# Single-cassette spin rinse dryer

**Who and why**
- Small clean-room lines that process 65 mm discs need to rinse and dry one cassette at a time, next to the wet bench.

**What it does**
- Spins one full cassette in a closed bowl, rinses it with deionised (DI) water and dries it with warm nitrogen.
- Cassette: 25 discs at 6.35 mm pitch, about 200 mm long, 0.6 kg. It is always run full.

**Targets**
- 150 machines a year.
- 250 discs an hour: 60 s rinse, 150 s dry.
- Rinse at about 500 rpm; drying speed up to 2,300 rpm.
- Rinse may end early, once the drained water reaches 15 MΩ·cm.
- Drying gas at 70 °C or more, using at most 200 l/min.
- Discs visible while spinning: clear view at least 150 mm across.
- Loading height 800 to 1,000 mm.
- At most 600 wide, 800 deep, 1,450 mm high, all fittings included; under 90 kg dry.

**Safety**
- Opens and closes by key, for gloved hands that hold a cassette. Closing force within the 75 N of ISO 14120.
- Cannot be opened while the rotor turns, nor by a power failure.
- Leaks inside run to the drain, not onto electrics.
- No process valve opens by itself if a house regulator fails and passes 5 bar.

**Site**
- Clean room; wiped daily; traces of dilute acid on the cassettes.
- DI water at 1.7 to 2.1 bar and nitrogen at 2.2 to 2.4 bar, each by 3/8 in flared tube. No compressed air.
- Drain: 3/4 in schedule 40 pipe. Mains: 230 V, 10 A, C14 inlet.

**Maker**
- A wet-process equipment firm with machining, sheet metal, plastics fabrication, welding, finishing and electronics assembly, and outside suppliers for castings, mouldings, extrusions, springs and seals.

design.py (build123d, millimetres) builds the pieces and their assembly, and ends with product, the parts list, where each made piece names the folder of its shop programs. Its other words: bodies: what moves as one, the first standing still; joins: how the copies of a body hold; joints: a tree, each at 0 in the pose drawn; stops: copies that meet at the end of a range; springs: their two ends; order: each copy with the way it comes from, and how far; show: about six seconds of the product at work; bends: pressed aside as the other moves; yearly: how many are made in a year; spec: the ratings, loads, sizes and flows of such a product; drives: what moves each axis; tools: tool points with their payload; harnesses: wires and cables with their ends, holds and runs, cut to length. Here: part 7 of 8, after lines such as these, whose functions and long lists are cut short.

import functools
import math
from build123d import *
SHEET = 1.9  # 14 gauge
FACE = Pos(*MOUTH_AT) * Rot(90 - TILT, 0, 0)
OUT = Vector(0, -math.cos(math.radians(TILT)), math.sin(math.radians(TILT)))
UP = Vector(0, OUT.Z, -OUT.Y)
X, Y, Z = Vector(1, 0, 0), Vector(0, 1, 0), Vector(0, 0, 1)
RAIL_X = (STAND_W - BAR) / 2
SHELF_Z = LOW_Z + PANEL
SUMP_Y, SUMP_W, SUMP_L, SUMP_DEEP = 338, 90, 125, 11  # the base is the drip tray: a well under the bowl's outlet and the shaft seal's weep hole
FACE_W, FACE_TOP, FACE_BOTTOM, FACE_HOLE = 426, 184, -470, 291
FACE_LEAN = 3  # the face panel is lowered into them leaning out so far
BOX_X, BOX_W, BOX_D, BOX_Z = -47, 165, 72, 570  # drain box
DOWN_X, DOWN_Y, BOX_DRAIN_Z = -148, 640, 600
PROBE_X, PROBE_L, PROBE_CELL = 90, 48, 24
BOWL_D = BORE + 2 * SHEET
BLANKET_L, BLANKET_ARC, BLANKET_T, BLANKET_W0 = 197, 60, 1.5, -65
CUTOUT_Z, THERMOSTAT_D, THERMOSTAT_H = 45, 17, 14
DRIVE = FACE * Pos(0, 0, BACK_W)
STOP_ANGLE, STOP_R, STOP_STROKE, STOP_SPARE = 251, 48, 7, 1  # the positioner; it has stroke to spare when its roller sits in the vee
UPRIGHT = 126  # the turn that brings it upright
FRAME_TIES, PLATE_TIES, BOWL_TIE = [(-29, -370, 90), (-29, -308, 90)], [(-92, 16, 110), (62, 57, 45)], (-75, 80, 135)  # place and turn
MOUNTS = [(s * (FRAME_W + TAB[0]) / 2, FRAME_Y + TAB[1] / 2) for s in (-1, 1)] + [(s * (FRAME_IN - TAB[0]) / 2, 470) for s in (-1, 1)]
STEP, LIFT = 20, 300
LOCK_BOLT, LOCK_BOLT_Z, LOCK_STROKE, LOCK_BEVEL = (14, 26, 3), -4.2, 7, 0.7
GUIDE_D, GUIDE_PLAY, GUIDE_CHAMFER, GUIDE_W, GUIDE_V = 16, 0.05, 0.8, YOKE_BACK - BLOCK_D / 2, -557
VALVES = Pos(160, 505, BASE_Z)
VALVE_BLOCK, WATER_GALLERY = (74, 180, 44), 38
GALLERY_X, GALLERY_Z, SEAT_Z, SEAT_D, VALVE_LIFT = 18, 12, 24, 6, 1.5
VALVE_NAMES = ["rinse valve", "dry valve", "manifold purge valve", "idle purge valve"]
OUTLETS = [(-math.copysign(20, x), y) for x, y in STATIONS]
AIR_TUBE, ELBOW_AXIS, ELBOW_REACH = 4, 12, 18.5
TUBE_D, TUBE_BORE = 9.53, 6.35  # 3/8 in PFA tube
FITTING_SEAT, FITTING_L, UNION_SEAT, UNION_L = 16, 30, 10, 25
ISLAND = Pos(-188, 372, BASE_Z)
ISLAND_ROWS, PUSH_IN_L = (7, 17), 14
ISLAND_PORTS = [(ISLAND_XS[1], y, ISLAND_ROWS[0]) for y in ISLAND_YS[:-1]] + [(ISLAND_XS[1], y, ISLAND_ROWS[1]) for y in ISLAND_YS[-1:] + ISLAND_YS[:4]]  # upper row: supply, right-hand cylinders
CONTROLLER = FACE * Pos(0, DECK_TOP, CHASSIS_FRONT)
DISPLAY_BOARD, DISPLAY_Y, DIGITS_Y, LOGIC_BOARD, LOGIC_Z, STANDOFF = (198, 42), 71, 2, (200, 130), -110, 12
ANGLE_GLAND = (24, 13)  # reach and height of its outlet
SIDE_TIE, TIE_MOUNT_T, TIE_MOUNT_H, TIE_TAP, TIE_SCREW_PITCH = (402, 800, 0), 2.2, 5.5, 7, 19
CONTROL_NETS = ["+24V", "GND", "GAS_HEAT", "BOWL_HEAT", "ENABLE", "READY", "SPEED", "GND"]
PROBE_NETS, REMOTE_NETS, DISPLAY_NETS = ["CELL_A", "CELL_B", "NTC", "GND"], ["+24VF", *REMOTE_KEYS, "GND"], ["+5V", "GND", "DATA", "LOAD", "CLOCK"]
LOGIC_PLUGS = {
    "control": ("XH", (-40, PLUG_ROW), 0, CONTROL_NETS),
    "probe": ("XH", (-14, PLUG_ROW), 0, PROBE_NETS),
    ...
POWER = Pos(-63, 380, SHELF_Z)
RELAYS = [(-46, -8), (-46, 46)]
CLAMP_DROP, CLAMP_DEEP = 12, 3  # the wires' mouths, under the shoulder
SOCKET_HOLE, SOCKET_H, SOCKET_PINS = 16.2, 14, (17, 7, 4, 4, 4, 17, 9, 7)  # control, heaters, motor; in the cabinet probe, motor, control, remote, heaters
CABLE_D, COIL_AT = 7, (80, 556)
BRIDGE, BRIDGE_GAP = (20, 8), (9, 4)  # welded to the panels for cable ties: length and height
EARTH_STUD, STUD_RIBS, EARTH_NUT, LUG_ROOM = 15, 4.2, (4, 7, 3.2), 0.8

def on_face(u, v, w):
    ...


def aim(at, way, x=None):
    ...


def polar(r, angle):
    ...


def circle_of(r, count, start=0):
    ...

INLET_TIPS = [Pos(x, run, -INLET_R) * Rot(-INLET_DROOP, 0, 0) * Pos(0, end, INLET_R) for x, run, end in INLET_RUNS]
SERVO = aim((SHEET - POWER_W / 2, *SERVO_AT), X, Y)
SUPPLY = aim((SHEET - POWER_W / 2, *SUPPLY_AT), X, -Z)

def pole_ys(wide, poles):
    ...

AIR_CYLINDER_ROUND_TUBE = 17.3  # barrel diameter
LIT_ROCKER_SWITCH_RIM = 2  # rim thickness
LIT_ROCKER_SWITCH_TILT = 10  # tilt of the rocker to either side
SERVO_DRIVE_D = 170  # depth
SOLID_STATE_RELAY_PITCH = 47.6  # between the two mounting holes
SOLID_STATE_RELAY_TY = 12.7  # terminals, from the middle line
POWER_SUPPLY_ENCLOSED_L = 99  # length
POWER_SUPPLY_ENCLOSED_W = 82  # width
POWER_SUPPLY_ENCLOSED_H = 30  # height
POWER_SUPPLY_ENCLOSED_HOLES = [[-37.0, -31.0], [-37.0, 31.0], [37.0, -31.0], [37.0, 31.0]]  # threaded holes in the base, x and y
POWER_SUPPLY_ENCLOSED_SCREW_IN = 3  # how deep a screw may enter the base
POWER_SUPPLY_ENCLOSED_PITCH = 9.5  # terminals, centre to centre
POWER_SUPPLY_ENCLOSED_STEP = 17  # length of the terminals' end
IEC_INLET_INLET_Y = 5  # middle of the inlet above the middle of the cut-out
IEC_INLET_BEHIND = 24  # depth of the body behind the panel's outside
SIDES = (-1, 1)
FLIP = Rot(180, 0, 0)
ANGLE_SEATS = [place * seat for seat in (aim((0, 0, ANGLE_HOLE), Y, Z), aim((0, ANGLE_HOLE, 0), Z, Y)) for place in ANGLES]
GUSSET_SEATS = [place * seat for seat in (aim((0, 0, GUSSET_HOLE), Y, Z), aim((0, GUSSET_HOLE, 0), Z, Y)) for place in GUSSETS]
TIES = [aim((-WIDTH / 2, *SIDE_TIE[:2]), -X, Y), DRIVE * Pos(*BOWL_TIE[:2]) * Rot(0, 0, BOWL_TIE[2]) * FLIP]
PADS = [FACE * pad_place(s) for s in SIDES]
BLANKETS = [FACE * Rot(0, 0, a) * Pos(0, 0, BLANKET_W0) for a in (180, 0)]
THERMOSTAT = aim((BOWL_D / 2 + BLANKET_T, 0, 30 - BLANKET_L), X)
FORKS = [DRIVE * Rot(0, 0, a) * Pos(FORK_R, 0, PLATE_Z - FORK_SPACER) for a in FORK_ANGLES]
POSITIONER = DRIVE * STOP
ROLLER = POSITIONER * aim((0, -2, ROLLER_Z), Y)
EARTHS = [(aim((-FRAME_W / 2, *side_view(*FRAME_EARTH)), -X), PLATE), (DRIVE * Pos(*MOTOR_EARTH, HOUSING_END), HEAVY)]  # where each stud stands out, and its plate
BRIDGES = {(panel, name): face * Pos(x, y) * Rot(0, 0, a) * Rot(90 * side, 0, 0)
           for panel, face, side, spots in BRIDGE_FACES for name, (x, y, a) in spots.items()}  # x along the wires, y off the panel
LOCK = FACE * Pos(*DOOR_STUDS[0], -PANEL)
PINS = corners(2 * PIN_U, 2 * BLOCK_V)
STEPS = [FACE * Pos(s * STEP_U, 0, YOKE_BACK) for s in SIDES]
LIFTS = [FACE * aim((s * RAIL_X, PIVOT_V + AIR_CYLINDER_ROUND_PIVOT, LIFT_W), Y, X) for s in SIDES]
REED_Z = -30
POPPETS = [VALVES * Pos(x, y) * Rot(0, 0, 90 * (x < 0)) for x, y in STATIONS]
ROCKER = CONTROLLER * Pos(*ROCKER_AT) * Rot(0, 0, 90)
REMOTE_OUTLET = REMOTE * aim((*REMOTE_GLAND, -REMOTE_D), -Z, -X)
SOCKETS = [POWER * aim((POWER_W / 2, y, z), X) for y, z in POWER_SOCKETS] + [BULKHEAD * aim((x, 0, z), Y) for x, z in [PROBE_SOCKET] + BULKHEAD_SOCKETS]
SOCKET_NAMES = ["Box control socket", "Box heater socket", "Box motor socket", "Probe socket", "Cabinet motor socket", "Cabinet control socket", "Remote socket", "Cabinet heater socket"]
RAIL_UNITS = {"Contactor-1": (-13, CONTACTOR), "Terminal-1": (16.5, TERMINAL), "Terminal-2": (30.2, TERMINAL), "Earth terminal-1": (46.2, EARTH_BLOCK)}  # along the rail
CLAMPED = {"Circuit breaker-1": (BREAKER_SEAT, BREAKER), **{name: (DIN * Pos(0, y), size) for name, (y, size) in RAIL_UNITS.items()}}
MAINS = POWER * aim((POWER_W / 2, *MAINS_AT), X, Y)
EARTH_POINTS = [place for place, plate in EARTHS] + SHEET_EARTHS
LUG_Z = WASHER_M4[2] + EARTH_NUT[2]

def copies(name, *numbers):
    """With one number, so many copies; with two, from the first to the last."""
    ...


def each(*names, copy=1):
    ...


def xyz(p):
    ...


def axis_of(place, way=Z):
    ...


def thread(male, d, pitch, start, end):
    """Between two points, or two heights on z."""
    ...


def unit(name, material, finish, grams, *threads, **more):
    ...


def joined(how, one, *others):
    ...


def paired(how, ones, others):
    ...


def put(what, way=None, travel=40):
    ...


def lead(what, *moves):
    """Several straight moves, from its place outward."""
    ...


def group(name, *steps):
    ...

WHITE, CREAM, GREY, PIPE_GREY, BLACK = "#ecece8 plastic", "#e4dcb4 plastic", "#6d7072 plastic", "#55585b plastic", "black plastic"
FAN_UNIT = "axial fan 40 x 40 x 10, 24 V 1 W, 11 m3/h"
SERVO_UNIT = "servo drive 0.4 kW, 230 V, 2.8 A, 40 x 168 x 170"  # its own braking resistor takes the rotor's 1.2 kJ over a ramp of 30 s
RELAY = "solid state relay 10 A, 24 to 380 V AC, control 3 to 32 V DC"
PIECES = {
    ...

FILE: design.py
    "Drive sink": unit(SERVO_UNIT, "aluminium", "aluminium", 400),
    "Motor drive": unit(SERVO_UNIT, "pc-abs v0", "dark grey plastic", 600),
    "Fan frame": unit(FAN_UNIT, "PBT", BLACK, 10), "Fan rotor": unit(FAN_UNIT, "PBT", BLACK, 6), "Fan leads": unit(FAN_UNIT, "copper wire in pvc", BLACK, 0.1),
    "Power supply": unit("enclosed power supply 230 V to 24 V 50 W, 99 x 82 x 30", "aluminium", "aluminium", 230, *[thread(False, 3, 0.5, (x, y, 0), (x, y, POWER_SUPPLY_ENCLOSED_SCREW_IN)) for x, y in POWER_SUPPLY_ENCLOSED_HOLES]),
    "Relay base": unit(RELAY, "aluminium", "aluminium", 20.5),
    "Relay": unit(RELAY, "white plastic, potted", "white plastic", 75),
    "Relay terminals": unit(RELAY, "brass, nickel plated", "nickel", 7.6),
    "Mounting rail": unit("top-hat rail EN 60715 35 x 7.5, 116 long", "mild steel", "zinc steel", 42),
    "Breaker rail": unit("top-hat rail EN 60715 35 x 7.5, 26 long", "mild steel", "zinc steel", 9.5),
    "Circuit breaker": unit("circuit breaker 1P+N 230 V C8 A with 30 mA residual-current trip, 18 wide, with rail clip", "PA66", "light grey plastic", 130),
    "Contactor": unit("mini contactor 3-pole 9 A, coil 230 V, two-wire clamps, with rail clip", "PA66", "dark grey plastic", 180),
    "Terminal": unit("distribution terminal block 6 x 1.5 mm2, with rail clip", "PA66", "grey plastic", 20),
    "Earth terminal": unit("earth terminal block 8 x 1.5 mm2, with rail clip", "PA66", "#6aa338 plastic", 28),
    "Mains inlet": unit("IEC appliance inlet C14, 10 A, fused, snap-in", "pa6", BLACK, 18),
    # The side that supplies a cable is female, so that no live pin is bare.
    **{name: unit(f"panel socket M17, {poles}-pole {sex}, {rating}, thread M16 x 1, potted with leads, IP67", "nickel-plated brass", "nickel", 24, thread(True, 16, 1, 0, -12))
       for name, poles, sex, rating in (("Box control socket", 17, "female", "60 V 3 A"), ("Cabinet control socket", 17, "male", "60 V 3 A"), ("Remote socket", 9, "female", "60 V 3 A"),
                                        ("Box heater socket", 7, "female", "250 V 8 A"), ("Cabinet heater socket", 7, "male", "250 V 8 A"),
                                        ("Box motor socket", 4, "female", "630 V 14 A"), ("Cabinet motor socket", 4, "male", "630 V 14 A"))},
    "Probe socket": unit("panel socket M12, 4-pole female, screened, 60 V 4 A, thread M12 x 1, potted with leads, IP67", "nickel-plated brass", "nickel", 14, thread(True, 12, 1, 0, -12)),
    "Probe socket nut": unit("panel nut M12 x 1", "nickel-plated brass", "nickel", 1.5, thread(False, 12, 1, 0, 3)),
    "Clinch earth stud": unit("self-clinching stud M4 x 15, flush head, stainless", "stainless steel 304", "stainless steel", 1.5, thread(True, 4, 0.7, SHEET + 0.5, EARTH_STUD)),
    "Socket nut": unit("panel nut M16 x 1", "nickel-plated brass", "nickel", 3, thread(False, 16, 1, 0, 3)),
}

TUB = each("Pocket floor", "Pocket dam", "Pocket back", "Pocket front", "Pocket left side", "Pocket right side")
DRAIN_BOX = each("Drain box front", "Drain box outlet side", "Drain box side", "Drain box back")
HOOD_SIDES = each("Hood left side", "Hood right side")
INLET_TUBES = each("Water inlet tube", "Gas inlet tube")
DRAIN_RUN = ["Pocket nipple-1", "Pipe elbow-1", "Front side pipe-1", "Pipe coupling-1", "Rear side pipe-1", "Pipe elbow-2", "Cross pipe-1", "Pipe tee-1",
             "Lower down pipe-1", "Pipe coupling-2", "Upper down pipe-1", "Pipe elbow-3", "Box pipe-1"]

JOINS = [
    *paired("press", copies("End cap", 6), copies("Low rail", 2) + 2 * copies("Upper rail", 2)),
    *joined("weld", *TUB),
    *[join for side in TUB[4:] for join in joined("weld", side, *TUB[1:4])],
    *joined("weld", "Base-1", "Pocket back-1", *DRAIN_BOX[:2]),
    *joined("weld", "Gutter spout-1", "Base-1", DRAIN_BOX[0]),
    *joined("press", "Outlet grommet-1", "Base-1", "Bowl outlet-1"),
    *joined("weld", "Drain box floor-1", *DRAIN_BOX),
    *[join for side in DRAIN_BOX[1:3] for join in joined("weld", side, *DRAIN_BOX[::3])],
    *paired("weld", each("Pocket boss", "Drain box boss", "Drain box spigot"), each("Pocket left side", "Drain box outlet side", "Drain box front")),
    *joined("weld", "Drain screen-1", "Drain box floor-1", *DRAIN_BOX[::3]),
    *paired("weld", copies("Cleat", 5), TUB[4:] + ["Base-1"] + HOOD_SIDES),
    *[join for side in HOOD_SIDES for join in joined("weld", side, *each("Roof", "Ledge", "Apron", "Deck"))],
    *paired("weld", copies("Jamb", 2) + each("Header", "Apron"), HOOD_SIDES + each("Deck", "Ledge")),
    *paired("weld", 3 * copies("Batten", 2), HOOD_SIDES + copies("Jamb", 2) + 2 * ["Header-1"]),
    *joined("weld", "Pocket dam-1", *copies("Panel catch", 2)),
    *paired("weld", copies("Wire bridge", len(BRIDGES)), each(*[panel for panel, name in BRIDGES])),
    *paired("glue", DRAIN_RUN, DRAIN_RUN[1:]),
    ["Tail pipe-1", "Pipe tee-1", "glue"],
    ["Pipe marker-1", "Front side pipe-1", "clamp"],
    *joined("press", "Fascia-1", *copies("Fascia magnet", 2)),  # and the rims are heat-staked
    *joined("magnet", "Controller chassis-1", *copies("Fascia magnet", 2)),

    *joined("weld", "Bowl shell-1", *each("Bowl mouth", "Bowl back", "Trough"), *copies("Nozzle pad", 2)),
    *joined("weld", "Trough-1", "Bowl outlet-1", "Bowl back-1"),
    *joined("clamp", "Drain hose-1", *copies("Hose clip", 2)),
    *paired("press", 2 * ["Drain hose-1"], each("Bowl outlet", "Drain box spigot")),
    *joined("glue", "Bowl shell-1", *copies("Blanket heater", 2)),
    *[join for side in copies("Frame side", 2) for join in joined("weld", side, "Saddle-1", "Frame brace-1")],
    *paired("weld", copies("Frame foot", 4), 2 * copies("Frame side", 2)),
    *paired("glue", each("Motor stator", "Motor magnets"), each("Motor housing", "Shaft")),
    *joined("press", "Shaft-1", "Front bearing inner-1", "Rear bearing inner-1"),
    ["Shaft seal-1", "Front shield-1", "press"],
    ["Slinger-1", "Shaft-1", "press"],
    *paired("solder", copies("Optical fork", 2), copies("Fork board", 2)),
    ["Rod sleeve-1", "Retaining rod-1", "press"],
    ["Roller pin-1", "Positioner plunger-1", "press"],
    ["Disc pin-1", "Cam hub-1", "press"],
    *joined("weld", "Rotor back-1", "Retaining rod-1", *copies("Rotor rail", 8)),  # the rod from behind, clear of its sleeve
    *joined("weld", "Rotor ring-1", *copies("Rotor rail", 8)),  # on both faces of the ring, with 309L filler

    *paired("press", copies("Pin bush", 4) + copies("Guide bush", 4), 2 * copies("Carriage block", 4)),
    ["Seal feed-1", "Door seal-1", "press"],  # into the seal's moulded stem
    *joined("press", "Door plate-1", "Door magnet-1", "Seal feed-1"),  # and the rims are heat-staked over both
    *joined("press", "Door plate-1", *copies("Stud insert", 2)),  # knurled, and set hot
    *paired("clamp", copies("Pin clip", 2), copies("Lift pin", 2)),
    *paired("press", each("Inlet fitting", "Gas filter") + copies("Union elbow", 2), 2 * INLET_TUBES),  # the tubes' ends are flared and held by the fittings' nuts

    *joined("glue", "Controller chassis-1", "Keypad-1", "Display lens-1"),
    *joined("press", "Controller chassis-1", *copies("Display standoff", 6), *copies("Logic standoff", 6), *copies("Chassis nut", 4)),  # self-clinching
    ["Switch housing-1", "Controller chassis-1", "snap"],
    *joined("weld", "Remote front-1", *copies("Remote side", 2), *each("Remote floor", "Remote top")),
    *[join for side in copies("Remote side", 2) for join in joined("weld", side, *each("Remote floor", "Remote top"))],
    *joined("press", "Remote front-1", *copies("Remote insert", 4)),  # knurled, and set hot
    *joined("press", "Remote floor-1", *copies("Rubber foot", 2)),
    ["Mains inlet-1", "Power tray-1", "snap"],
    *joined("press", "Power tray-1", *copies("Fan standoff", 2)),
    *joined("press", "Power front-1", *copies("Lip nut", 2)),  # self-clinching
    *joined("press", "Breaker cradle-1", *copies("Cradle nut", 4)),
    *paired("press", copies("Clinch earth stud", 6), each("Power tray", "Power tray", "Power cover", "Socket bracket", "Controller chassis", "Power front")),
    *joined("clamp", "Mounting rail-1", *RAIL_UNITS),
    ["Circuit breaker-1", "Breaker rail-1", "clamp"],
]

BODIES = {
    "cabinet": ["Base-1"],  # with the bowl and its frame, which sway about 1 mm on their rubber mounts
    "rotor": each("Shaft", "Motor magnets", "Front bearing inner", "Rear bearing inner", "Slinger", "Drive plate", "Drive key", "Drive washer", "Drive lock washer", "Drive screw", "Encoder disc", "Disc pin", "Cam hub", "Cam key", "Cam",
                  "Tail washer", "Tail nut", "Rotor back", "Rotor ring", "Retaining rod", "Rod sleeve") + copies("Cam washer", 2) + copies("Cam screw", 2) + copies("Rotor rail", 8)
             + copies("Rotor lock washer", 2) + copies("Rotor screw", 2),
    "carriage": ["Yoke-1", *copies("Carriage block", 4), *copies("Pin bush", 4), *copies("Guide bush", 4), *copies("Lift lug", 2), *copies("Yoke screw", 12), *copies("Step cylinder", 2),
                 *copies("Step cylinder screw", 8), *copies("Step switch", 2), *copies("Step elbow", 4), *copies("Lift rod", 2), *copies("Lift nut", 2)],
    "door": [*each("Door plate", "Door magnet", "Window", "Seal carrier", "Window O-ring", "Door seal", "Seal feed"), *copies("Door screw", 4), *copies("Door arm", 2), *copies("Stud insert", 2), *copies("Door stud", 2), *copies("Step pin", 4),
             *copies("Arm spacer", 3), *copies("Arm screw", 3), *copies("Arm shoulder screw", 3), *copies("Pin screw", 4), *copies("Step rod", 2), *copies("Step rod screw", 2)],
    "plunger": each("Positioner plunger", "Plunger O-ring", "Plunger screw", "Roller pin", "Roller inner"),
    "roller": ["Roller outer-1"],
    "bolt": ["Lock bolt-1"],
    **{name: each("Poppet", "Valve piston", "Poppet screw", "Stem O-ring", "Piston O-ring", copy=k) for k, name in enumerate(VALVE_NAMES, 1)},
    "rocker": ["Switch rocker-1"],
}

JOINTS = [
    {"name": "spin", "type": "hinge", "on": "cabinet", "moves": "rotor", "at": xyz(DRIVE), "axis": xyz(OUT)},
    {"name": "door lift", "type": "slide", "on": "cabinet", "moves": "carriage", "at": xyz(on_face(RAIL_X, 0, GUIDE_W)), "axis": xyz(-UP), "range": [0, LIFT], "after": {"door lock": LOCK_STROKE, "door step": STEP}},
    {"name": "door step", "type": "slide", "on": "carriage", "moves": "door", "at": xyz(STEPS[1]), "axis": xyz(OUT), "range": [0, STEP], "after": {"door lock": LOCK_STROKE}},
    {"name": "door lock", "type": "slide", "on": "cabinet", "moves": "bolt", "at": xyz(LOCK), "axis": xyz(UP), "range": [0, LOCK_STROKE]},
    {"name": "positioner", "type": "slide", "on": "cabinet", "moves": "plunger", "at": xyz(POSITIONER), "axis": xyz(-axis_of(POSITIONER)), "range": [0, STOP_STROKE], "after": {"spin": UPRIGHT}},
    {"name": "roller", "type": "hinge", "on": "plunger", "moves": "roller", "at": xyz(ROLLER), "axis": xyz(OUT)},
    *[{"name": name, "type": "slide", "on": "cabinet", "moves": name, "at": xyz(place), "axis": xyz(Z), "range": [0, VALVE_LIFT]} for name, place in zip(VALVE_NAMES, POPPETS)],
    {"name": "power switch", "type": "hinge", "on": "cabinet", "moves": "rocker", "at": xyz(ROCKER * Pos(0, 0, LIT_ROCKER_SWITCH_RIM / 2)), "axis": xyz(axis_of(ROCKER, Y)),
     "range": [0, 2 * LIT_ROCKER_SWITCH_TILT], "holds_by": each("Switch housing", "Switch rocker")},
]

# The cylinders work on nitrogen from the pilot regulator, at 2.2 bar. The door's forces are those of both its cylinders, of which the left one is named;
# those of the positioner and the valves are their pistons', before the return springs
DRIVES = [
    {"joint": "spin", "by": each("Motor stator", "Motor magnets"), "rated": 1.4, "peak": 4.2, "speed": 2600 * 6, "brake": False},
    {"joint": "door lift", "by": each("Lift cylinder", "Lift rod"), "rated": 88, "peak": 88, "speed": 150, "brake": True},  # its check valves hold it; it shuts with 42 N over its weight at most
    {"joint": "door step", "by": each("Step cylinder", "Step rod"), "rated": 66, "peak": 88, "speed": 50, "brake": False},
    {"joint": "door lock", "by": each("Door lock", "Lock bolt"), "rated": 5, "peak": 8, "speed": 100, "brake": False},  # drawn only while the rotor stands
    {"joint": "positioner", "by": each("Positioner body", "Positioner plunger"), "rated": 56, "peak": 56, "speed": 50, "brake": False},
    *[{"joint": name, "by": each("Valve cylinder", "Valve piston", copy=k), "rated": 163, "peak": 163, "speed": 50, "brake": False} for k, name in enumerate(VALVE_NAMES, 1)],
]


def earth_stud(number):
    """The stud of that earth point, with the washer and the nut that hold it."""
    out = axis_of(EARTH_POINTS[number - 1])
    stud = f"Earth stud-{number}" if number <= len(EARTHS) else f"Clinch earth stud-{number - len(EARTHS)}"
    return [put(stud, -out, 20), put(f"Earth washer-{number}", out, 15), put(f"Earth nut-{number}", out, 15)]


def lug_nuts(*numbers):
    return [put(f"Lug nut-{number}", axis_of(EARTH_POINTS[number - 1]), 10) for number in numbers]


def weld_bridges(*panels):
    return [put(f"Wire bridge-{k}", axis_of(place, Y)) for k, ((panel, name), place) in enumerate(BRIDGES.items(), 1) if f"{panel}-1" in panels]

STAND_ORDER = [
    put("Cross rail-3"), put("Shelf nut-1", -X, 80), put("Shelf nut-2", X, 80), put("Cross rail screw-5", -X), put("Cross rail screw-6", X),
    put(copies("Low rail", 2), Y, 300),
    *[group(f"cross rail {k}", put(f"Cross rail-{k}"), put(f"Cross rail screw-{2 * k - 1}", -X), put(f"Cross rail screw-{2 * k}", X),
            *[put("Gusset nut-3", -X), put("Gusset nut-4", X)] * (k == 2)) for k in (1, 2, 4)],
    put("@cross rail 4", -Y, 60),
    *[step for k in (1, 2) for step in (
        group(f"post {k}", put(f"Post-{k}"), put(f"Angle nut-{2 * k - 1}", -Z), put(f"Angle nut-{2 * k}", Z), put(f"Post screw-{2 * k - 1}", -Z), put(f"Post screw-{2 * k}", Z)),
        put(f"Angle nut-{2 * k + 3}", -Y, 350), put(f"@post {k}", -Y, 350))],
    *[step for k in (1, 2) for step in (group(f"front leg {k}", put(f"Front leg-{k}"), put(f"Leg screw-{k}", Z)), put(f"@front leg {k}", -Y, 60))],
    put("Stand earth nut-1", Y, 220), put("Stand earth washer-1", Z), put("Stand earth screw-1", Z),
    put(copies("Low rail screw", 2), Y), put(copies("Rear leg", 2), Z, 300), put("@cross rail 1", Z, 380), put(copies("Gusset nut", 2), Z, 180), put("@cross rail 2", Z, 140),
    put(copies("Gusset", 2), Y, 50), *[put(f"Gusset screw-{k}", axis_of(seat), 50) for k, seat in enumerate(GUSSET_SEATS, 1)],
    put(copies("Strut nut", 2), Z, 450), put(copies("Leg screw", 3, 4), Z), put(copies("Upper rail", 2), Y, 370),
    *[{**lead(f"Angle nut-{k}", -20 * Z, 50 * s * X), "turn": {"at": xyz(ANGLE_SEATS[k - 1]), "axis": xyz(-Z), "angle": 90}} for k, s in zip((6, 8), SIDES)],
    put(copies("Corner angle", 2), -X, 50), put(copies("Corner angle", 3, 4), X, 50),
    *[lead(f"Angle screw-{k}", 15 * axis_of(seat), math.copysign(50, seat.position.X) * X) for k, seat in enumerate(ANGLE_SEATS, 1)],
    put(copies("Shoe nut", 4), -Y, 170), put(copies("Base nut", 4), Y, 330), put(copies("End cap", 4), -Y, 15), put(copies("End cap", 5, 6), Y, 15),
    *[step for k in range(1, 5) for step in (group(f"foot {k}", put(f"Levelling foot-{k}"), put(f"Foot nut-{k}", Z)), put(f"@foot {k}", -Z))],
    put("Strut channel-1", Y), put(copies("Strut washer", 2), Y, 60), put(copies("Strut screw", 2), Y, 60), lead("Shelf-1", 20 * Z, -600 * Y), put(copies("Shelf washer", 2), Z), put(copies("Shelf screw", 2), Z),
]

POWER_ORDER = [
    group("power tray", put("Power tray-1"), *earth_stud(3), *earth_stud(4), put(copies("Fan standoff", 2), -Z), put(each("Fan frame", "Fan rotor", "Fan leads"), Z), put(copies("Fan screw", 2), Z),
          put("Power supply-1", X), put(copies("Supply screw", 4), -X), put(each("Drive sink", "Motor drive"), Z, 200), put(copies("Sink screw", 2), -X), put(copies("Sink nut", 2), X, 10),
          put(each(*SOCKET_NAMES[:3]), X), put(copies("Socket nut", 3), -X, 15), put("Mains inlet-1", X)),
    lead("@power tray", 10 * Z, -480 * Y),
    *[put(each("Relay base", "Relay", "Relay terminals", copy=k), Z, 200) for k in (1, 2)], put(copies("Relay screw", 4), Z),
    put("Mounting rail-1", Y, 100), put(copies("Rail screw", 2), Z, 15), *[put(name, Y, 130) for name in RAIL_UNITS],
    group("cradle", put("Breaker cradle-1"), put(copies("Cradle nut", 4), -X, 10), put("Breaker rail-1", Z), put(copies("Breaker rail screw", 2), X, 20)),
    put("@cradle", Z), put(copies("Cradle screw", 2), X), put("Circuit breaker-1", Z, 50),  # it is wired before it slides down its rail
    *lug_nuts(3, 4), group("power front", put("Power front-1"), put(copies("Lip nut", 2), -Z), *earth_stud(8), *lug_nuts(8)),
    lead("@power front", 10 * Z, -40 * Y), put(copies("Cover screw", 4)[::2], Z),
]

COVER_ORDER = [
    group("power cover", put("Power cover-1"), *earth_stud(5), *lug_nuts(5)),
    lead("@power cover", 55 * Z, 60 * Y, -400 * X), put(copies("Cover screw", 4)[1::2], Z), lead(copies("Lip screw", 2), 30 * Z, 60 * Y, -400 * X),
]

TUB_ORDER = [
    group("tub", put("Pocket floor-1"), put("Pocket dam-1", Z), put(copies("Panel catch", 2), -Y), put("Pocket back-1", Y), put("Pocket front-1", -Y), put("Pocket left side-1", -X), put("Pocket right side-1", X),
          put("Base-1", Z), *weld_bridges(*TUB, "Base-1"), put(copies("Cleat", 3), Z), put("Pocket boss-1", -X),
          *[put(name, Y) for name in DRAIN_BOX], put("Drain screen-1", -Z, 80), put("Drain box floor-1", -Z), put("Drain box boss-1", -X), put("Gutter spout-1", -Y), put("Drain box spigot-1", -Y)),
    put("@tub", Z, 400), put(copies("Base washer", 4), Z), put(copies("Base screw", 4), Z), put("Resistivity probe-1", -Z, 70),
    put(each("Pocket nipple", "Box pipe"), -X, 20),
    group("drain", put(DRAIN_RUN[1]), put(DRAIN_RUN[2], Y), put("Pipe marker-1", Y, 270), *[put(name, way) for name, way in zip(DRAIN_RUN[3:], (Y, Y, Y, X, X, Z, Z, Z, Z))], put("Tail pipe-1", -Z)),
    put("@drain", -X),
]

VALVE_ORDER = [
    group("valves", put("Valve block-1"), put("Seat plug-1", X), put(copies("Seat plug", 2, 4), -X), put("Supply pressure switch-1", -Y),
          put(copies("Outlet fitting", 4), Z), put("Inlet fitting-1", Y), put("Gas filter-1", Y), put("Pilot elbow-1", X),
          *[step for k, place in enumerate(POPPETS, 1) for step in (
              group(f"piston {k}", put(f"Valve piston-{k}"), put(f"Stem O-ring-{k}", -Z), put(f"Piston O-ring-{k}", Z)),
              group(f"actuator {k}", put(f"Valve cylinder-{k}"), put(f"@piston {k}", Z), put(f"Rim O-ring-{k}", -Z), put(f"Diaphragm-{k}", -Z), put(f"Poppet-{k}", -Z), put(f"Poppet screw-{k}", Z),
                    put(f"Valve elbow-{k}", axis_of(place, X))),
              put(f"@actuator {k}", Z))],
          put(copies("Valve spring", 4), Z), put(copies("Valve bonnet", 4), Z), put(copies("Bonnet screw", 16), Z, 60), put(INLET_TUBES, Y), put("Pilot regulator-1", X), put(copies("Regulator screw", 2), X)),
    group("pilots", put("Pilot manifold-1"), put("Gallery plug-1", -Y), put("Gallery plug-2", Y), put(copies("Pilot fitting", 15), X), put("Door pressure switch-1", Z), put(copies("Pilot valve", 10), Z), put(copies("Pilot valve screw", 20), Z)),
    put("@valves", Z), put(copies("Valve block screw", 2), Z, 70), put("@pilots", Z), put(copies("Island screw", 2), Z, 50),
    group("bracket", put("Socket bracket-1"), *earth_stud(6), put(each(*SOCKET_NAMES[3:]), Y), put([*copies("Socket nut", 4, 7), "Probe socket nut-1"], -Y, 15)),
    put("@bracket", Z), put(copies("Bracket screw", 2), Z, 15),
]

PAD_WAYS = [axis_of(pad) for pad in PADS]
BOWL_ORDER = [
    group("spindle", put("Shaft-1"), put("Motor magnets-1", OUT, 120), put(each("Front bearing inner", "Front bearing outer"), OUT, 60), put(each("Rear bearing inner", "Rear bearing outer"), -OUT, 80),
          put("Slinger-1", OUT, 60)),
    group("motor", put("Motor housing-1"), put(each("Motor stator", "Motor windings", "Motor leads"), OUT, 90), put("Motor gland-1", UP), put("Preload washer-1", OUT, 130), put("@spindle", OUT, 180),
          put("Front shield-1", OUT, 60), put(copies("Housing screw", 4), OUT), put("Shaft seal-1", OUT), put("Shield O-ring-1", OUT)),
    group("frame", put("Saddle-1"), put("Frame side-1", -X), put("Frame brace-1", X), put("Frame side-2", X), put(copies("Frame foot", 4), -Z), *earth_stud(1)),
    group("motor plate", put("Motor plate-1"), *earth_stud(2), put("Vibration switch-1", -OUT)),
    group("cam hub", put("Cam hub-1"), put("Disc pin-1", OUT)),
    group("plunger", put("Positioner plunger-1"), put(each("Roller inner", "Roller outer"), -axis_of(POSITIONER)), put("Roller pin-1", -OUT), put("Plunger O-ring-1", axis_of(POSITIONER))),
    group("positioner", put("Positioner body-1"), *[put(name, axis_of(POSITIONER), 70) for name in ("Positioner spring-1", "@plunger", "Positioner plug-1")], put("Plunger screw-1", -OUT),
          put("Positioner elbow-1", axis_of(POSITIONER, X))),
    group("bowl", put("Bowl shell-1"), put("Bowl mouth-1", OUT), put("Trough-1", -UP), put("Bowl back-1", -OUT), put("Bowl outlet-1", -UP),
          *[put(name, way) for name, way in zip(copies("Nozzle pad", 2), PAD_WAYS)],
          *[step for k, (way, name, fitting) in enumerate(zip(PAD_WAYS, each("Water manifold", "Gas manifold"), each("Purge check valve", "Orifice fitting")), 1) for step in (
              put(copies("Nozzle", 8 * k - 7, 8 * k), -way, 20), put(f"Manifold gasket-{k}", way), put(name, way), *[put(copies("Manifold washer", 10), way)] * (k == 1),
              put(copies("Manifold screw", 10 * k - 9, 10 * k), way), put(fitting, way))],
          put("Gas pressure switch-1", PAD_WAYS[1]), put("Feed fitting-1", -OUT), put("Nose O-ring-1", -OUT), put("Heater body-1", -OUT), put("Heater helix-1", -OUT, 130), put("Cartridge heater-1", -OUT, 130),
          put(each("Dry gas fitting", "Heater cut-out"), -UP, 15),
          *[put(each("Blanket heater", "Blanket thermostat", copy=k), s * X) for k, s in enumerate(SIDES, 1)],
          put("Tie mount-2", -OUT), put(copies("Tie mount screw", 3, 4), -OUT),
          put("@motor", -OUT, 60), put(copies("Shield screw", 4), -OUT), put("@frame", -OUT, 350), put("@motor plate", -OUT, 60), put(copies("Tail screw", 4), -OUT),
          *[lead(copies(name, 2 * k - 1, 2 * k), -30 * OUT, 100 * UP, 200 * s * X) for name in ("Saddle washer", "Saddle screw") for k, s in enumerate(SIDES, 1)],
          put("Encoder disc-1", -OUT), put("Cam key-1", X, 10), put("@cam hub", -OUT), put("Cam-1", -OUT), put([*copies("Cam washer", 2), "Tail washer-1"], -OUT), put([*copies("Cam screw", 2), "Tail nut-1"], -OUT),
          put(copies("Fork spacer", 4), -OUT), *[put(each("Fork board", "Optical fork", copy=k) + copies("Fork post", 2 * k - 1, 2 * k), axis_of(place, X), 20) for k, place in enumerate(FORKS, 1)], put(copies("Fork screw", 4), -OUT),
          put("@positioner", -OUT), put(copies("Positioner screw", 2), -OUT, 50),
          put("Drive key-1", X, 10), *[put(name, OUT, 300) for name in each("Drive plate", "Drive washer", "Drive lock washer", "Drive screw")]),
    *[put(each("Mount foot", "Mount rubber", "Mount head", copy=k), Z) for k in range(1, 5)],
    put("@bowl", Z, 80), *[lead(f"Mount nut-{k}", (20 if y < SUMP_Y else 100) * Z, math.copysign(200, x) * X) for k, (x, y) in enumerate(MOUNTS, 1)],
    put("Outlet grommet-1", -UP, 50), lead("Hose clip-1", -70 * UP, 100 * Y, 300 * X), put("Hose clip-2", -Y), {"put": ["Drain hose-1"], "in_place": "threaded"},  # sprung over both spigots
    group("rotor", put("Rotor back-1"), put(["Retaining rod-1", *copies("Rotor rail", 8)], OUT), put("Rotor ring-1", OUT), put("Rod sleeve-1", OUT, 230)),
    put("@rotor", OUT, 280), *[put(copies(name, 2), OUT, 280) for name in ("Rotor lock washer", "Rotor screw")], *lug_nuts(1, 2, 6),
]

LIFT_ORDER = [
    put(copies("Lift shoe", 2), Z, 400), put(copies("Shoe screw", 4), Z, 400),
    *[step for k, s in enumerate(SIDES, 1) for step in (put([f"Lift cylinder-{k}", f"Lift rod-{k}", *copies("Reed switch", 2 * k - 1, 2 * k)], UP), lead(f"Lift pin-{k}", -40 * s * X, 400 * Z))],
    put(copies("Pin clip", 2), UP, 400),
    *[lead(each("Lift elbow", "Lift check valve", copy=k), -5 * OUT, -60 * s * X, 400 * Z) for k, s in enumerate(SIDES, 1)], put(copies("Lift nut", 2), UP), put(copies("Guide rod", 2), UP),
    group("carriage", put("Yoke-1"),
          *[step for k, (u, v) in enumerate(PINS, 1) for step in (
              group(f"block {k}", put(f"Carriage block-{k}"), put(f"Pin bush-{k}", OUT), put(f"Guide bush-{k}", UP if v > 0 else -UP)), put(f"@block {k}", -OUT))],
          put(copies("Lift lug", 2), -OUT), put(copies("Yoke screw", 12), OUT),
          *[step for k in (1, 2) for step in (group(f"step {k}", put(each("Step cylinder", "Step rod", "Step switch", copy=k)), put(copies("Step elbow", 2 * k - 1, 2 * k), -UP)), put(f"@step {k}", -OUT))],
          put(copies("Step cylinder screw", 8), OUT), put(copies("Step pin", 4), OUT, 70), put(copies("Door arm", 2), OUT), put(copies("Pin screw", 4) + copies("Step rod screw", 2), OUT)),
    put("@carriage", UP, 420),
]

HOOD_ORDER = [
    group("controller", put("Controller chassis-1"), put(copies("Display standoff", 6), OUT), put(copies("Logic standoff", 6), -UP), put(copies("Chassis nut", 4), UP), *earth_stud(7),
          put("Display board-1", -OUT), put(copies("Display screw", 6), -OUT),
          put("Logic board-1", UP), put(copies("Logic screw", 6), UP), put("Keypad-1", OUT), put("Display lens-1", OUT), put(each("Switch housing", "Switch rocker"), OUT),
          put(each("Emergency stop body", "Emergency stop head"), OUT), put("Emergency stop nut-1", -OUT, 32)),
    group("hood", put("Hood left side-1"), *[put(name, X) for name in each("Deck", "Roof", "Ledge", "Apron", "Jamb", "Header")], put("Hood right side-1", X), put("Jamb-2", OUT), put(copies("Cleat", 4, 5), Y),
          put(copies("Batten", 2), -OUT), *weld_bridges(*HOOD_SIDES, "Deck-1"), put("@controller", OUT, 200), put(copies("Chassis screw", 4), -UP)),
    put("@hood", UP, 450), *lug_nuts(7), put(copies("Hood screw", 2), -X), put(copies("Hood screw", 3, 4), X),
    *[lead(what, 25 * UP, 100 * OUT) for what in ("Guide spacer-1", copies("Guide washer", 2), copies("Guide screw", 2))],
    group("face", put("Face panel-1"), put("Door sensor-1", -OUT), put("Sensor screw-1", OUT), put(each("Door lock", "Lock bolt"), -OUT), put(copies("Lock screw", 2), OUT)),
    {**lead("@face", 700 * UP.rotate(Axis.X, FACE_LEAN)), "turn": {"at": xyz(on_face(0, FACE_BOTTOM, 0)), "axis": xyz(X), "angle": FACE_LEAN}},
    put(copies("Face screw", 4) + copies("Batten screw", 4), OUT),
    group("door plate", put("Door plate-1"), put("Door magnet-1", -OUT), put(copies("Stud insert", 2), -OUT), put(copies("Door stud", 2), -OUT)),
    group("door", put("Seal carrier-1"), put("Door seal-1", -OUT), put("Seal feed-1", OUT), put("Window O-ring-1", OUT), put("Window-1", OUT), put("@door plate", OUT), put(copies("Door screw", 4), OUT)),
    {**lead("@door", STEP * OUT, 9 * UP, 200 * OUT), "aside": {"Lock bolt-1": xyz(LOCK_STROKE * UP)}},
    put(copies("Arm spacer", 3), OUT), put(copies("Arm screw", 3), -X), put(copies("Arm shoulder screw", 3), X),
    group("fascia", put("Fascia-1"), put(copies("Fascia magnet", 2), -OUT)), put("@fascia", OUT),
    group("remote back", put("Remote back-1"), put("Remote gland-1", -OUT)),
    group("remote", put("Remote front-1"), put(copies("Remote insert", 4), -OUT), put(copies("Remote side", 2), -OUT), put(each("Remote floor", "Remote top"), -OUT, 80), put(copies("Rubber foot", 2), -UP),
          put("Remote keypad-1", -OUT, 80), put("Remote board-1", -OUT, 80), put(copies("Remote board screw", 4), -OUT, 80)),
    put("Tie mount-1", -X), put(copies("Tie mount screw", 2), -X), put(copies("Remote spacer", 2), UP), put("@remote", UP), lead(copies("Roof screw", 2), 20 * UP, -80 * OUT),
    put("@remote back", -OUT), put("Remote screw-1", -X), put("Remote screw-2", X),
    group("rear panel", put("Rear panel-1"), put(copies("Keeper", 2), Y), put(copies("Keeper screw", 4), Y), put("Hatch guard-1", -Y), put(copies("Guard nut", 4), -Y)),
    put("@rear panel", Y, 80), put(copies("Rear screw", 3), Y), put(copies("Union elbow", 2), axis_of(INLET_TIPS[0], Y)),
]

COLOURS = ("red", "black", "white", "brown", "yellow", "grey", "pink", "blue", "violet", "orange") * 3
LIVE, NEUTRAL, SWITCHED, EARTH = "mm2 brown", "mm2 blue", "mm2 black", "mm2 green-yellow"
PHASES, HALL_NETS = ["U", "V", "W"], ["HALL_5V", "HALL_0V", "HALL_U", "HALL_V", "HALL_W"]
HEATER_NETS = ["L_GAS", "L_BOWL", "N", "L_FUSED", "L_COIL", "N", "PE"]
LOADED = ["+24V", "UNLOCK", "+5V", "GND", "L_GAS", "L_BOWL", "N", *PHASES]
PLUG_PAIRS = {  # where the cabinet's units part: kind, place and upward axis
    "island": ("Micro-Fit 2x11", (-200, 400, 826), Z),
    "loom": ("Micro-Fit 2x4", (-184, 444, 803), Z - Y / 2),
    "phases": ("Mini-Fit 2x2", on_face(-121, 28, -304), UP),
    "halls": ("Micro-Fit 2x3", on_face(-121, 28, -320), UP),
    "carriage": ("Micro-Fit 2x2", (-188, 252, 775), Z),
}


def plug(number):
    name = SOCKET_NAMES[number - 1]
    return end(f"{name}-1", f"M{12 if name == 'Probe socket' else 17} {SOCKET_PINS[number - 1]}", SOCKETS[number - 1] * Pos(0, 0, SOCKET_H))


def coil(*turns):
    """Spare cable on the shelf, from its rear round to the right: radius and height over the shelf at each quarter turn."""
    marks = [[a + (b - a) * k / 3 for a, b in zip(here, there)] for here, there in zip(turns, turns[1:]) for k in range(3)]
    return [xyz(Pos(*COIL_AT, SHELF_Z) * Pos(*polar(r, 90 - 30 * k), z)) for k, (r, z) in enumerate(marks)]


def end(on, by, place, **more):
    return {"on": on, "by": by, "at": xyz(place), "out": xyz(axis_of(place)), **more}


def terminals(on, by, place, pins, **more):
    """Single wire ends, at those x and y of the place."""
    return end(on, by, place, pins={name: xyz(place * Pos(*at)) for name, at in pins.items()}, **more)


def tabs(on, place, out=None):
    """The two tabs of a switch, with straight receptacles, or with flags that point that way."""
    pair = terminals(on, "flag" if out else "spade 6.3", place, {"1": (-5, 0), "2": (5, 0)})
    return {**pair, "out": xyz(out)} if out else pair


def clamps(name, side, poles):
    """At one end (-1) or the other of a unit on a rail."""
    seat, (wide, long, high, shoulder, count) = CLAMPED[name]
    place = seat * aim((side * long / 2, 0, shoulder - CLAMP_DROP), side * X, Y)
    return terminals(name, "ferrule", place, {pole: (at, 0) for pole, at in zip(poles, pole_ys(wide, count)) if pole})


def relay_screws(number, side, names):
    at = (RELAYS[number - 1][0] + side * (SOLID_STATE_RELAY_PITCH / 2 + 0.5), RELAYS[number - 1][1], SHEET + 15)
    return terminals(f"Relay terminals-{number}", "fork", POWER * aim(at, side * X, Y), {name: (s * SOLID_STATE_RELAY_TY, 0) for name, s in zip(names, SIDES)}, row=xyz(Z))


def supply_terminals(first, *names):
    middle = (first + len(names) / 2) * POWER_SUPPLY_ENCLOSED_PITCH + 3 - POWER_SUPPLY_ENCLOSED_W / 2
    place = POWER * SUPPLY * aim(((POWER_SUPPLY_ENCLOSED_L - POWER_SUPPLY_ENCLOSED_STEP) / 2, middle, POWER_SUPPLY_ENCLOSED_H - 13), X, Y)
    return terminals("Power supply-1", "fork", place, in_a_row(names, POWER_SUPPLY_ENCLOSED_PITCH), row=xyz(X))


def on_drive(x, y, deep=0):
    return POWER * SERVO * aim((x, y, SERVO_DRIVE_D - 2 - deep), Z, Y)


def in_a_row(names, pitch):
    return {name: (pitch * (k - (len(names) - 1) / 2), 0) for k, name in enumerate(names)}


def earth_lug(number, out, **more):
    place = EARTH_POINTS[number - 1]
    return {"on": f"Earth nut-{number}", "by": "ring M4", "at": xyz(place * Pos(0, 0, LUG_Z)), "out": xyz(out), "row": xyz(axis_of(place)), **more}


def on_board(board, plugs, name):
    return {"board": f"{board} board-1", "ref": f"J{list(plugs).index(name) + 1}"}


def on_logic(*names):
    return {name: on_board("Logic", LOGIC_PLUGS, name) for name in names}


def over_plug(name, dx=0):
    x, y = LOGIC_PLUGS[name][1]
    return CONTROLLER * Pos(x + dx, 52, LOGIC_Z - y)


def socket_back(number, last=None):
    """Where the leads of its contacts leave the potting."""
    count = SOCKET_PINS[number - 1]
    leads = circle_of(5.5, 12) + circle_of(2.5, 5) if count > 12 else circle_of(4.5, count)
    return terminals(f"{SOCKET_NAMES[number - 1]}-1", "lead", SOCKETS[number - 1] * Pos(0, 0, -12) * FLIP, {str(k): leads[k - 1] for k in range(1, (last or count) + 1)})


def splice(at, along):
    """Crimped, and sealed in heat-shrink."""
    return {"by": "splice", "at": xyz(at), "along": xyz(along)}


def island_port(number):
    return end(f"Pilot fitting-{number}", "fitting", ISLAND * aim(ISLAND_PORTS[number - 1], X) * Pos(0, 0, PUSH_IN_L))


def inline(name, side, other, **more):
    """The lower (-1) or upper half of a plug pair, whose mate belongs to the other harness."""
    by, at, way = PLUG_PAIRS[name]
    return {name: {"by": by, "at": xyz(at), "out": xyz(side * way.normalized()), "row": xyz(X), "mates": f"{other}.{name}", **more}}


def elbow(name, place):
    return end(name, "fitting", place * aim((ELBOW_REACH, 0, ELBOW_AXIS), X))


def tie(number, across):
    place = TIES[number - 1]
    return {"tie": f"Tie mount-{number}", "at": xyz(place * Pos(0, 0, TIE_MOUNT_H + across / 2)), "along": xyz(axis_of(place, Y))}


def on_bridges(panel, across, *names, **more):
    """Ties for a bundle so thick on those bridges of a panel."""
    return {name: {"tie": f"Wire bridge-{k}", "at": xyz(place * Pos(0, BRIDGE[1] + across / 2)), "along": xyz(axis_of(place, X)), **more}
            for k, ((on, name), place) in enumerate(BRIDGES.items(), 1) if on == panel and name in names}


def barrel_tie(number, across, z, angle=0):
    """Round a lift cylinder, with the cable or hose at that angle from its rear."""
    return {"tie": f"Lift cylinder-{number}", "at": xyz(LIFTS[number - 1] * Rot(0, 0, angle) * Pos(0, (AIR_CYLINDER_ROUND_TUBE + across) / 2, z)), "along": xyz(UP)}


def frame_tie(side, u, number=1, forward=0):
    return {"tie": f"Frame side-{side}", "at": xyz(on_face(u, *FRAME_TIES[number - 1][:2]) + forward * OUT), "along": xyz(UP)}


def plate_tie(plate, spot, w):
    """On a plate that lies parallel to the face."""
    place = FACE * Pos(*spot[:2], w) * Rot(0, 0, spot[2])
    return {"tie": plate, "at": xyz(place), "along": xyz(axis_of(place, Y))}


def in_box(*points):
    return [POWER * Pos(*p) for p in points]


def breakout(at, along):
    return {"at": xyz(at), "along": xyz(along)}


def run(start, length, points, finish, **more):
    return {"via": [start, length, *[xyz(p) for p in points], finish], **more}


def fan(hold, lengths):
    """Short runs from one hold."""
    return [run(hold, length, [], name) for name, length in lengths.items()]


def process_tube(name, valve, fitting, mouth, length, points):
    return {"name": name, "after": "@rotor", "runs": [run("valve", length, points, "bowl")], "cables": [{"kind": "PFA hose 9.5x6.4, white", "d": TUBE_D, "from": "valve", "to": "bowl"}],
            "ends": {"valve": end(f"Outlet fitting-{valve}", "fitting", VALVES * Pos(*OUTLETS[valve - 1], VALVE_BLOCK[2] + FITTING_SEAT)), "bowl": end(fitting, "fitting", mouth)}}


def cores(nets, amps=0.02, first=1, other=1, colours=COLOURS):
    """Pin for pin, from those pins on; supplies carry the current, and signals little."""
    return [[net, str(first + k), str(other + k), colours[k], amps if net in LOADED else 0.02] for k, net in enumerate(nets)]


def cable(kind, d, start, finish, *arguments, **words):
    return {"kind": kind, "d": d, "from": start, "to": finish, "cores": cores(*arguments, **words)}


def wires(size, start, finish, *arguments, **words):
    return [[net, f"{start}.{a}", f"{finish}.{b}", f"{size} {colour}", amps] for net, a, b, colour, amps in cores(*arguments, **words)]


def chain(net, wire, amps, *pins):
    """One wire from each pin to the next."""
    return [[net, a, b, wire, amps] for a, b in zip(pins, pins[1:])]


def star(net, wire, *legs):
    """One wire from each clamp of a terminal block: clamp, far end and current."""
    return [[net, clamp, pin, wire, amps] for clamp, pin, amps in legs]


def reeds(side, hand):
    """The two switches on one lift cylinder, as far as the bridge that takes them up the side wall: ends, holds, runs and cables."""
    k, name = SIDES.index(side), f"{hand} reeds"
    leads = {"up": aim((0, AIR_CYLINDER_ROUND_TUBE / 2 + 4.5, REED_Z - 8), -Z), "down": Pos(0, AIR_CYLINDER_ROUND_TUBE / 2 + 4.5, REED_Z - LIFT + 16)}
    return ({which: end(f"Reed switch-{2 * k + n}", "lead", LIFTS[k] * at) for n, (which, at) in enumerate(leads.items(), 1)},
            {"barrel": barrel_tie(k + 1, 3.2, -168), **on_bridges(f"Pocket {hand} side", 6, "rim"), **on_bridges(f"Hood {hand} side", 7, "sill", "middle")},
            [run("down", 148, [], "barrel"), run("barrel", 146, [(side * 214, 205, 590)], "rim"), run("up", 85, [(side * 212, 205, 628)], "rim"),
             run("rim", 128, [], "sill"), run("sill", 95, [(side * 211, 272, 815)], "middle"), run("middle", 105, [(side * 212, 375, 820)], "low")],
            [cable("2x0.14 cable, black", 3, name, which, LOGIC_PLUGS[name][3][2 * n:2 * n + 2], first=2 * n + 1) for n, which in enumerate(leads)])


def blanket(number, hand):
    """A blanket heater in series with its thermostat: ends, hold, runs and wires."""
    place, side = BLANKETS[number - 1], SIDES[number - 1]
    switch, heater, hold = f"{hand} thermostat", f"{hand} blanket", f"{hand} side"
    return ({switch: end(f"Blanket thermostat-{number}", "lead", place * THERMOSTAT * Pos(0, 0, THERMOSTAT_H), row=xyz(UP)),
             heater: end(f"Blanket heater-{number}", "lead", place * aim((BOWL_D / 2 + BLANKET_T + 0.5, 0, -BLANKET_L), -Z), row=xyz(UP))},
            {hold: breakout(on_face(side * 178, 5, -295), OUT)}, [run(hold, 80, [on_face(side * 182, 2, -250)], switch), run(hold, 55, [], heater)],
            [*chain("L_BOWL", f"0.75 {SWITCHED} silicone", 1.3, "live.1", f"{switch}.1"), *chain(f"L_BLANKET{number}", f"0.75 {SWITCHED} silicone", 1.3, f"{switch}.2", f"{heater}.1"),
             *chain("N", f"0.75 {NEUTRAL} silicone", 1.3, f"{heater}.2", "neutral.1")])


def air_tubes(*pairs):
    return [{"kind": "PU hose 4x2.5, black", "d": AIR_TUBE, "from": a, "to": b} for a, b in pairs]


LEFT_REEDS, RIGHT_REEDS = reeds(-1, "left"), reeds(1, "right")
LEFT_BLANKET, RIGHT_BLANKET = blanket(1, "left"), blanket(2, "right")
SPLICES = {"live": 64, "neutral": 58, "return": 52, "earth": 46}  # where the heater socket's leads branch: their free lengths
LIFT_FITTINGS = [name for k in (1, 2) for name in each("Lift elbow", "Lift check valve", copy=k)]
LEFT_PLUGS = {"control": 140, "probe": 170, "remote": 90, "pilots": 110, "forks": 100, "left reeds": 120}  # free lengths over the logic board
RIGHT_PLUGS = {"right reeds": 90, "pressure": 110, "thermocouple": 130}

# Supply: 230 V 6.5 A at the mains inlet, through the breaker and the contactor that the emergency stop and the rocker switch hold in, to the drive, the relays and the 24 V 2 A supply with its fan.
# Earth: each wire has its own clamp on the earth terminal, so that taking a unit out leaves the others earthed.
# Motor cable: drive to motor, three phases of 2.8 A, and earth. The sockets come potted on their tails, into which the motor and the hood's loom are plugged.
# Heater cable: one relay to the gas heater, 1.8 A, through its pressure switch and cut-out; the other to the blankets, 2.5 A; the emergency stop and the rocker switch; earth.
# Control cable: 24 V to the logic board, solenoids and sensors; the relays' inputs; the drive's enable, ready, speed and Hall signals.
# Lock cable: 24 V 0.17 A to draw the bolt; one contact lies in the drive's enable line, and the other reports to the logic board. With no power the door stays locked.
# Remote cable: 24 V and five keys. Probe cable: cell and thermistor, under their own screen all the way to the logic board.
# Pilot gas: nitrogen from the valve block through the regulator, at 2.2 bar at most, to the pilot manifold, and from there to the four valves, the positioner, the door seal and the door's cylinders.
HARNESSES = [
    {"name": "Interconnect", "after": "@fascia",
     "ends": {"motor": plug(5), "heater": plug(8), "control": plug(6), "drive": plug(3), "relays": plug(2), "supply": plug(1),
              "cell": plug(4), "probe": end("Resistivity probe-1", "lead", Pos(PROBE_X, DOWN_Y, BOX_Z - PROBE_L) * FLIP)},
     "holds": {"gather": breakout((20, 636, 352), (1, 0, -0.3)), "spread": breakout((170, 520, 378), (0.2, -1, 0.3))},
     "runs": [run("motor", 505, [(-160, 615, 720), (-152, 652, 690), (-150, 668, 647), (-135, 672, 571), (-97, 660, 483), (-33, 640, 385)], "gather"),
              run("heater", 545, [(-163, 600, 735), (-166, 625, 726), (-163, 660, 670), (-167, 668, 580), (-158, 668, 517), (-127, 664, 453), (-70, 648, 394)], "gather"),
              run("control", 545, [(-185, 615, 720), (-183, 650, 670), (-183, 657, 574), (-170, 662, 505), (-135, 666, 438), (-80, 652, 386)], "gather"),
              run("cell", 590, [(-194, 590, 733), (-189, 625, 728), (-186, 660, 672), (-186, 667, 574), (-172, 672, 500), (-135, 675, 430), (-80, 660, 378)], "gather"),
              run("probe", 430, [(100, 635, 490), (143, 600, 444), (186, 560, 372), (205, 500, 345), (210, 452, 350), (198, 436, 378), (182, 468, 388)], "spread"),
              run("gather", 1540, coil((82, 11), (82, 10), (82, 10), (82, 10), (66, 10), (64, 10), (64, 10), (64, 14), (66, 27), (74, 26), (74, 26), (74, 28), (76, 42), (80, 42)), "spread", cover="white ties"),
              run("spread", 180, [(185, 470, 415), (165, 438, 460)], "supply"),
              run("spread", 210, [(190, 450, 410), (168, 406, 460)], "relays"),
              run("spread", 245, [(195, 430, 410), (172, 373, 460)], "drive")],
     "cables": [cable("4x0.75 screened cable, grey", CABLE_D, "drive", "motor", PHASES + ["PE"], 2.8, colours=3 * ["black"] + ["green-yellow"]),
                cable("7x0.75 cable, grey", CABLE_D, "relays", "heater", HEATER_NETS, 2.5, colours=["black", "black", "blue", "brown", "black", "blue", "green-yellow"]),
                cable("14x0.14 screened cable, grey", 6.5, "supply", "control", CONTROL_NETS + HALL_NETS, 0.7),
                cable("4x0.25 screened cable, grey", 5.2, "probe", "cell", PROBE_NETS)]},
    {"name": "Remote", "after": "Remote screw-2",
     "ends": {"remote": end("Remote gland-1", "lead", REMOTE_OUTLET * aim((ANGLE_GLAND[0], 0, ANGLE_GLAND[1]), X)), "cabinet": plug(7)},
     "holds": {"side": tie(1, 6.5)},
     "runs": [run("remote", 494, [(-205, 278, 1197), (-239, 288, 1175), (-236, 303, 1120), (-234, 326, 1007), (-236, 392, 860)], "side"),
              run("side", 1870, [(-236, 385, 750), (-234, 345, 686), (-234, 281, 477), (-235, 243, 333), (-245, 258, 197), (-235, 310, 50), (-230, 390, 5), (-249, 481, 4), (-250, 560, 4), (-238, 612, 40),
                                 (-205, 612, 200), (-197, 612, 363), (-195, 625, 525), (-193, 640, 630), (-180, 642, 700), (-178, 612, 733)], "cabinet")],
     "cables": [cable("7x0.34 cable, grey", 6.5, "remote", "cabinet", REMOTE_NETS)]},
    {"name": "Mains", "after": "Earth terminal-1",
     "ends": {"inlet": terminals("Mains inlet-1", "spade 6.3", MAINS * aim((0, IEC_INLET_INLET_Y, -IEC_INLET_BEHIND - 1), -Z, X), {"L": (-7, 2), "N": (7, 2), "PE": (0, -2)}),
              "breaker in": clamps("Circuit breaker-1", 1, "LN"), "breaker out": clamps("Circuit breaker-1", -1, "LN"),
              "contactor in": clamps("Contactor-1", -1, "LN"), "coil": clamps("Contactor-1", -1, (None, None, None, "A2")), "contactor out": clamps("Contactor-1", 1, ("L", "N", None, "A1")),
              **{f"{name} {which}": clamps(block, side, poles) for name, block, poles in (("live", "Terminal-1", "123"), ("neutral", "Terminal-2", "123"), ("earth", "Earth terminal-1", "1234"))
                 for which, side in (("in", 1), ("out", -1))},
              "drive": terminals("Motor drive-1", "ferrule", on_drive(-8, -6, 5), in_a_row(("PE", "N", "L"), 7.5)), "supply": supply_terminals(0, "L", "N", "PE"),
              "gas relay": relay_screws(1, -1, "12"), "bowl relay": relay_screws(2, -1, "12"), "socket": socket_back(2), "tray": earth_lug(3, Z), "cover": earth_lug(5, Z), "wall": earth_lug(8, X)},
     "holds": {"front": breakout(POWER * Pos(100, -22, 88), Y), "outer": breakout(POWER * Pos(100, 34, 72), Z), "top": breakout(POWER * Pos(60, 30, 100), X),
               "inner": breakout(POWER * Pos(-8, 34, 66), Z), "left": breakout(POWER * Pos(-60, 20, 56), X)},
     "runs": [run("inlet", 70, in_box((70, -52, 74), (88, -42, 88)), "front"), run("breaker in", 140, in_box((92, -50, 166), (104, -62, 134), (104, -48, 98)), "front"), run("front", 70, in_box((100, 22, 90)), "outer"),
              run("wall", 148, in_box((104, -66, 22), (92, -36, 40), (94, -34, 74)), "front"),
              *fan("outer", {"contactor out": 62, "live in": 65, "neutral in": 65, "earth in": 75, "tray": 50}),
              run("outer", 65, in_box((92, 32, 96)), "top"), run("socket", 80, in_box((84, 22, 132), (84, 28, 108)), "top"), run("drive", 140, in_box((80, -55, 102), (84, 10, 102)), "top"),
              run("top", 95, in_box((2, 34, 94)), "inner"), run("top", 150, in_box((40, 50, 112), (62, 76, 112), (77, 80, 90)), "cover"),
              run("breaker out", 135, in_box((85, 78, 158), (94, 76, 122), (92, 48, 104)), "top"),
              *fan("inner", {"contactor in": 58, "coil": 45, "live out": 55, "neutral out": 60, "earth out": 70, "left": 60}),
              *fan("left", {"supply": 60, "gas relay": 65, "bowl relay": 65})],
     "wires": [*chain("L_IN", f"1.5 {LIVE}", 6.5, "inlet.L", "breaker in.L"), *chain("N_IN", f"1.5 {NEUTRAL}", 6.5, "inlet.N", "breaker in.N"),
               *chain("L_FUSED", f"1 {LIVE}", 6.5, "breaker out.L", "contactor in.L"), *chain("N_FUSED", f"1 {NEUTRAL}", 6.5, "breaker out.N", "contactor in.N"),
               *chain("L_FUSED", f"1 {LIVE}", 0.1, "contactor in.L", "socket.4"), *chain("L_COIL", f"0.75 {SWITCHED}", 0.1, "socket.5", "contactor out.A1"),
               *chain("N_FUSED", f"1 {NEUTRAL}", 0.1, "contactor in.N", "coil.A2"),
               *chain("L", f"1.5 {LIVE}", 6.5, "contactor out.L", "live in.1"), *chain("N", f"1.5 {NEUTRAL}", 6.5, "contactor out.N", "neutral in.1"),
               *star("L", f"1 {LIVE}", ("live in.2", "drive.L", 2.2), ("live out.1", "supply.L", 0.3), ("live out.2", "gas relay.1", 1.8), ("live out.3", "bowl relay.1", 2.5)),
               *star("N", f"1 {NEUTRAL}", ("neutral in.2", "drive.N", 2.2), ("neutral in.3", "socket.3", 1.8), ("neutral out.1", "supply.N", 0.3), ("neutral out.2", "socket.6", 2.5)),
               *chain("L_GAS", f"0.75 {SWITCHED}", 1.8, "gas relay.2", "socket.1"), *chain("L_BOWL", f"0.75 {SWITCHED}", 2.5, "bowl relay.2", "socket.2"),
               *star("PE", f"1.5 {EARTH}", ("earth in.1", "inlet.PE", 0), ("earth in.2", "tray.1", 0), ("earth in.3", "wall.1", 0), ("earth out.1", "cover.1", 0)),
               *star("PE", f"1 {EARTH}", ("earth in.4", "socket.7", 0), ("earth out.2", "drive.PE", 0), ("earth out.3", "supply.PE", 0))]},
    {"name": "Drive output", "after": "Earth terminal-1",
     "ends": {"drive": terminals("Motor drive-1", "ferrule", on_drive(-8, 20, 5), in_a_row("4321", 6)), "socket": socket_back(3)},
     "runs": [run("drive", 105, in_box((76, -58, 118), (82, -24, 126)), "socket")],
     "cables": [cable("4x0.75 cable, grey", 6.4, "drive", "socket", PHASES + ["PE"], 2.8, colours=3 * ["black"] + ["green-yellow"])]},
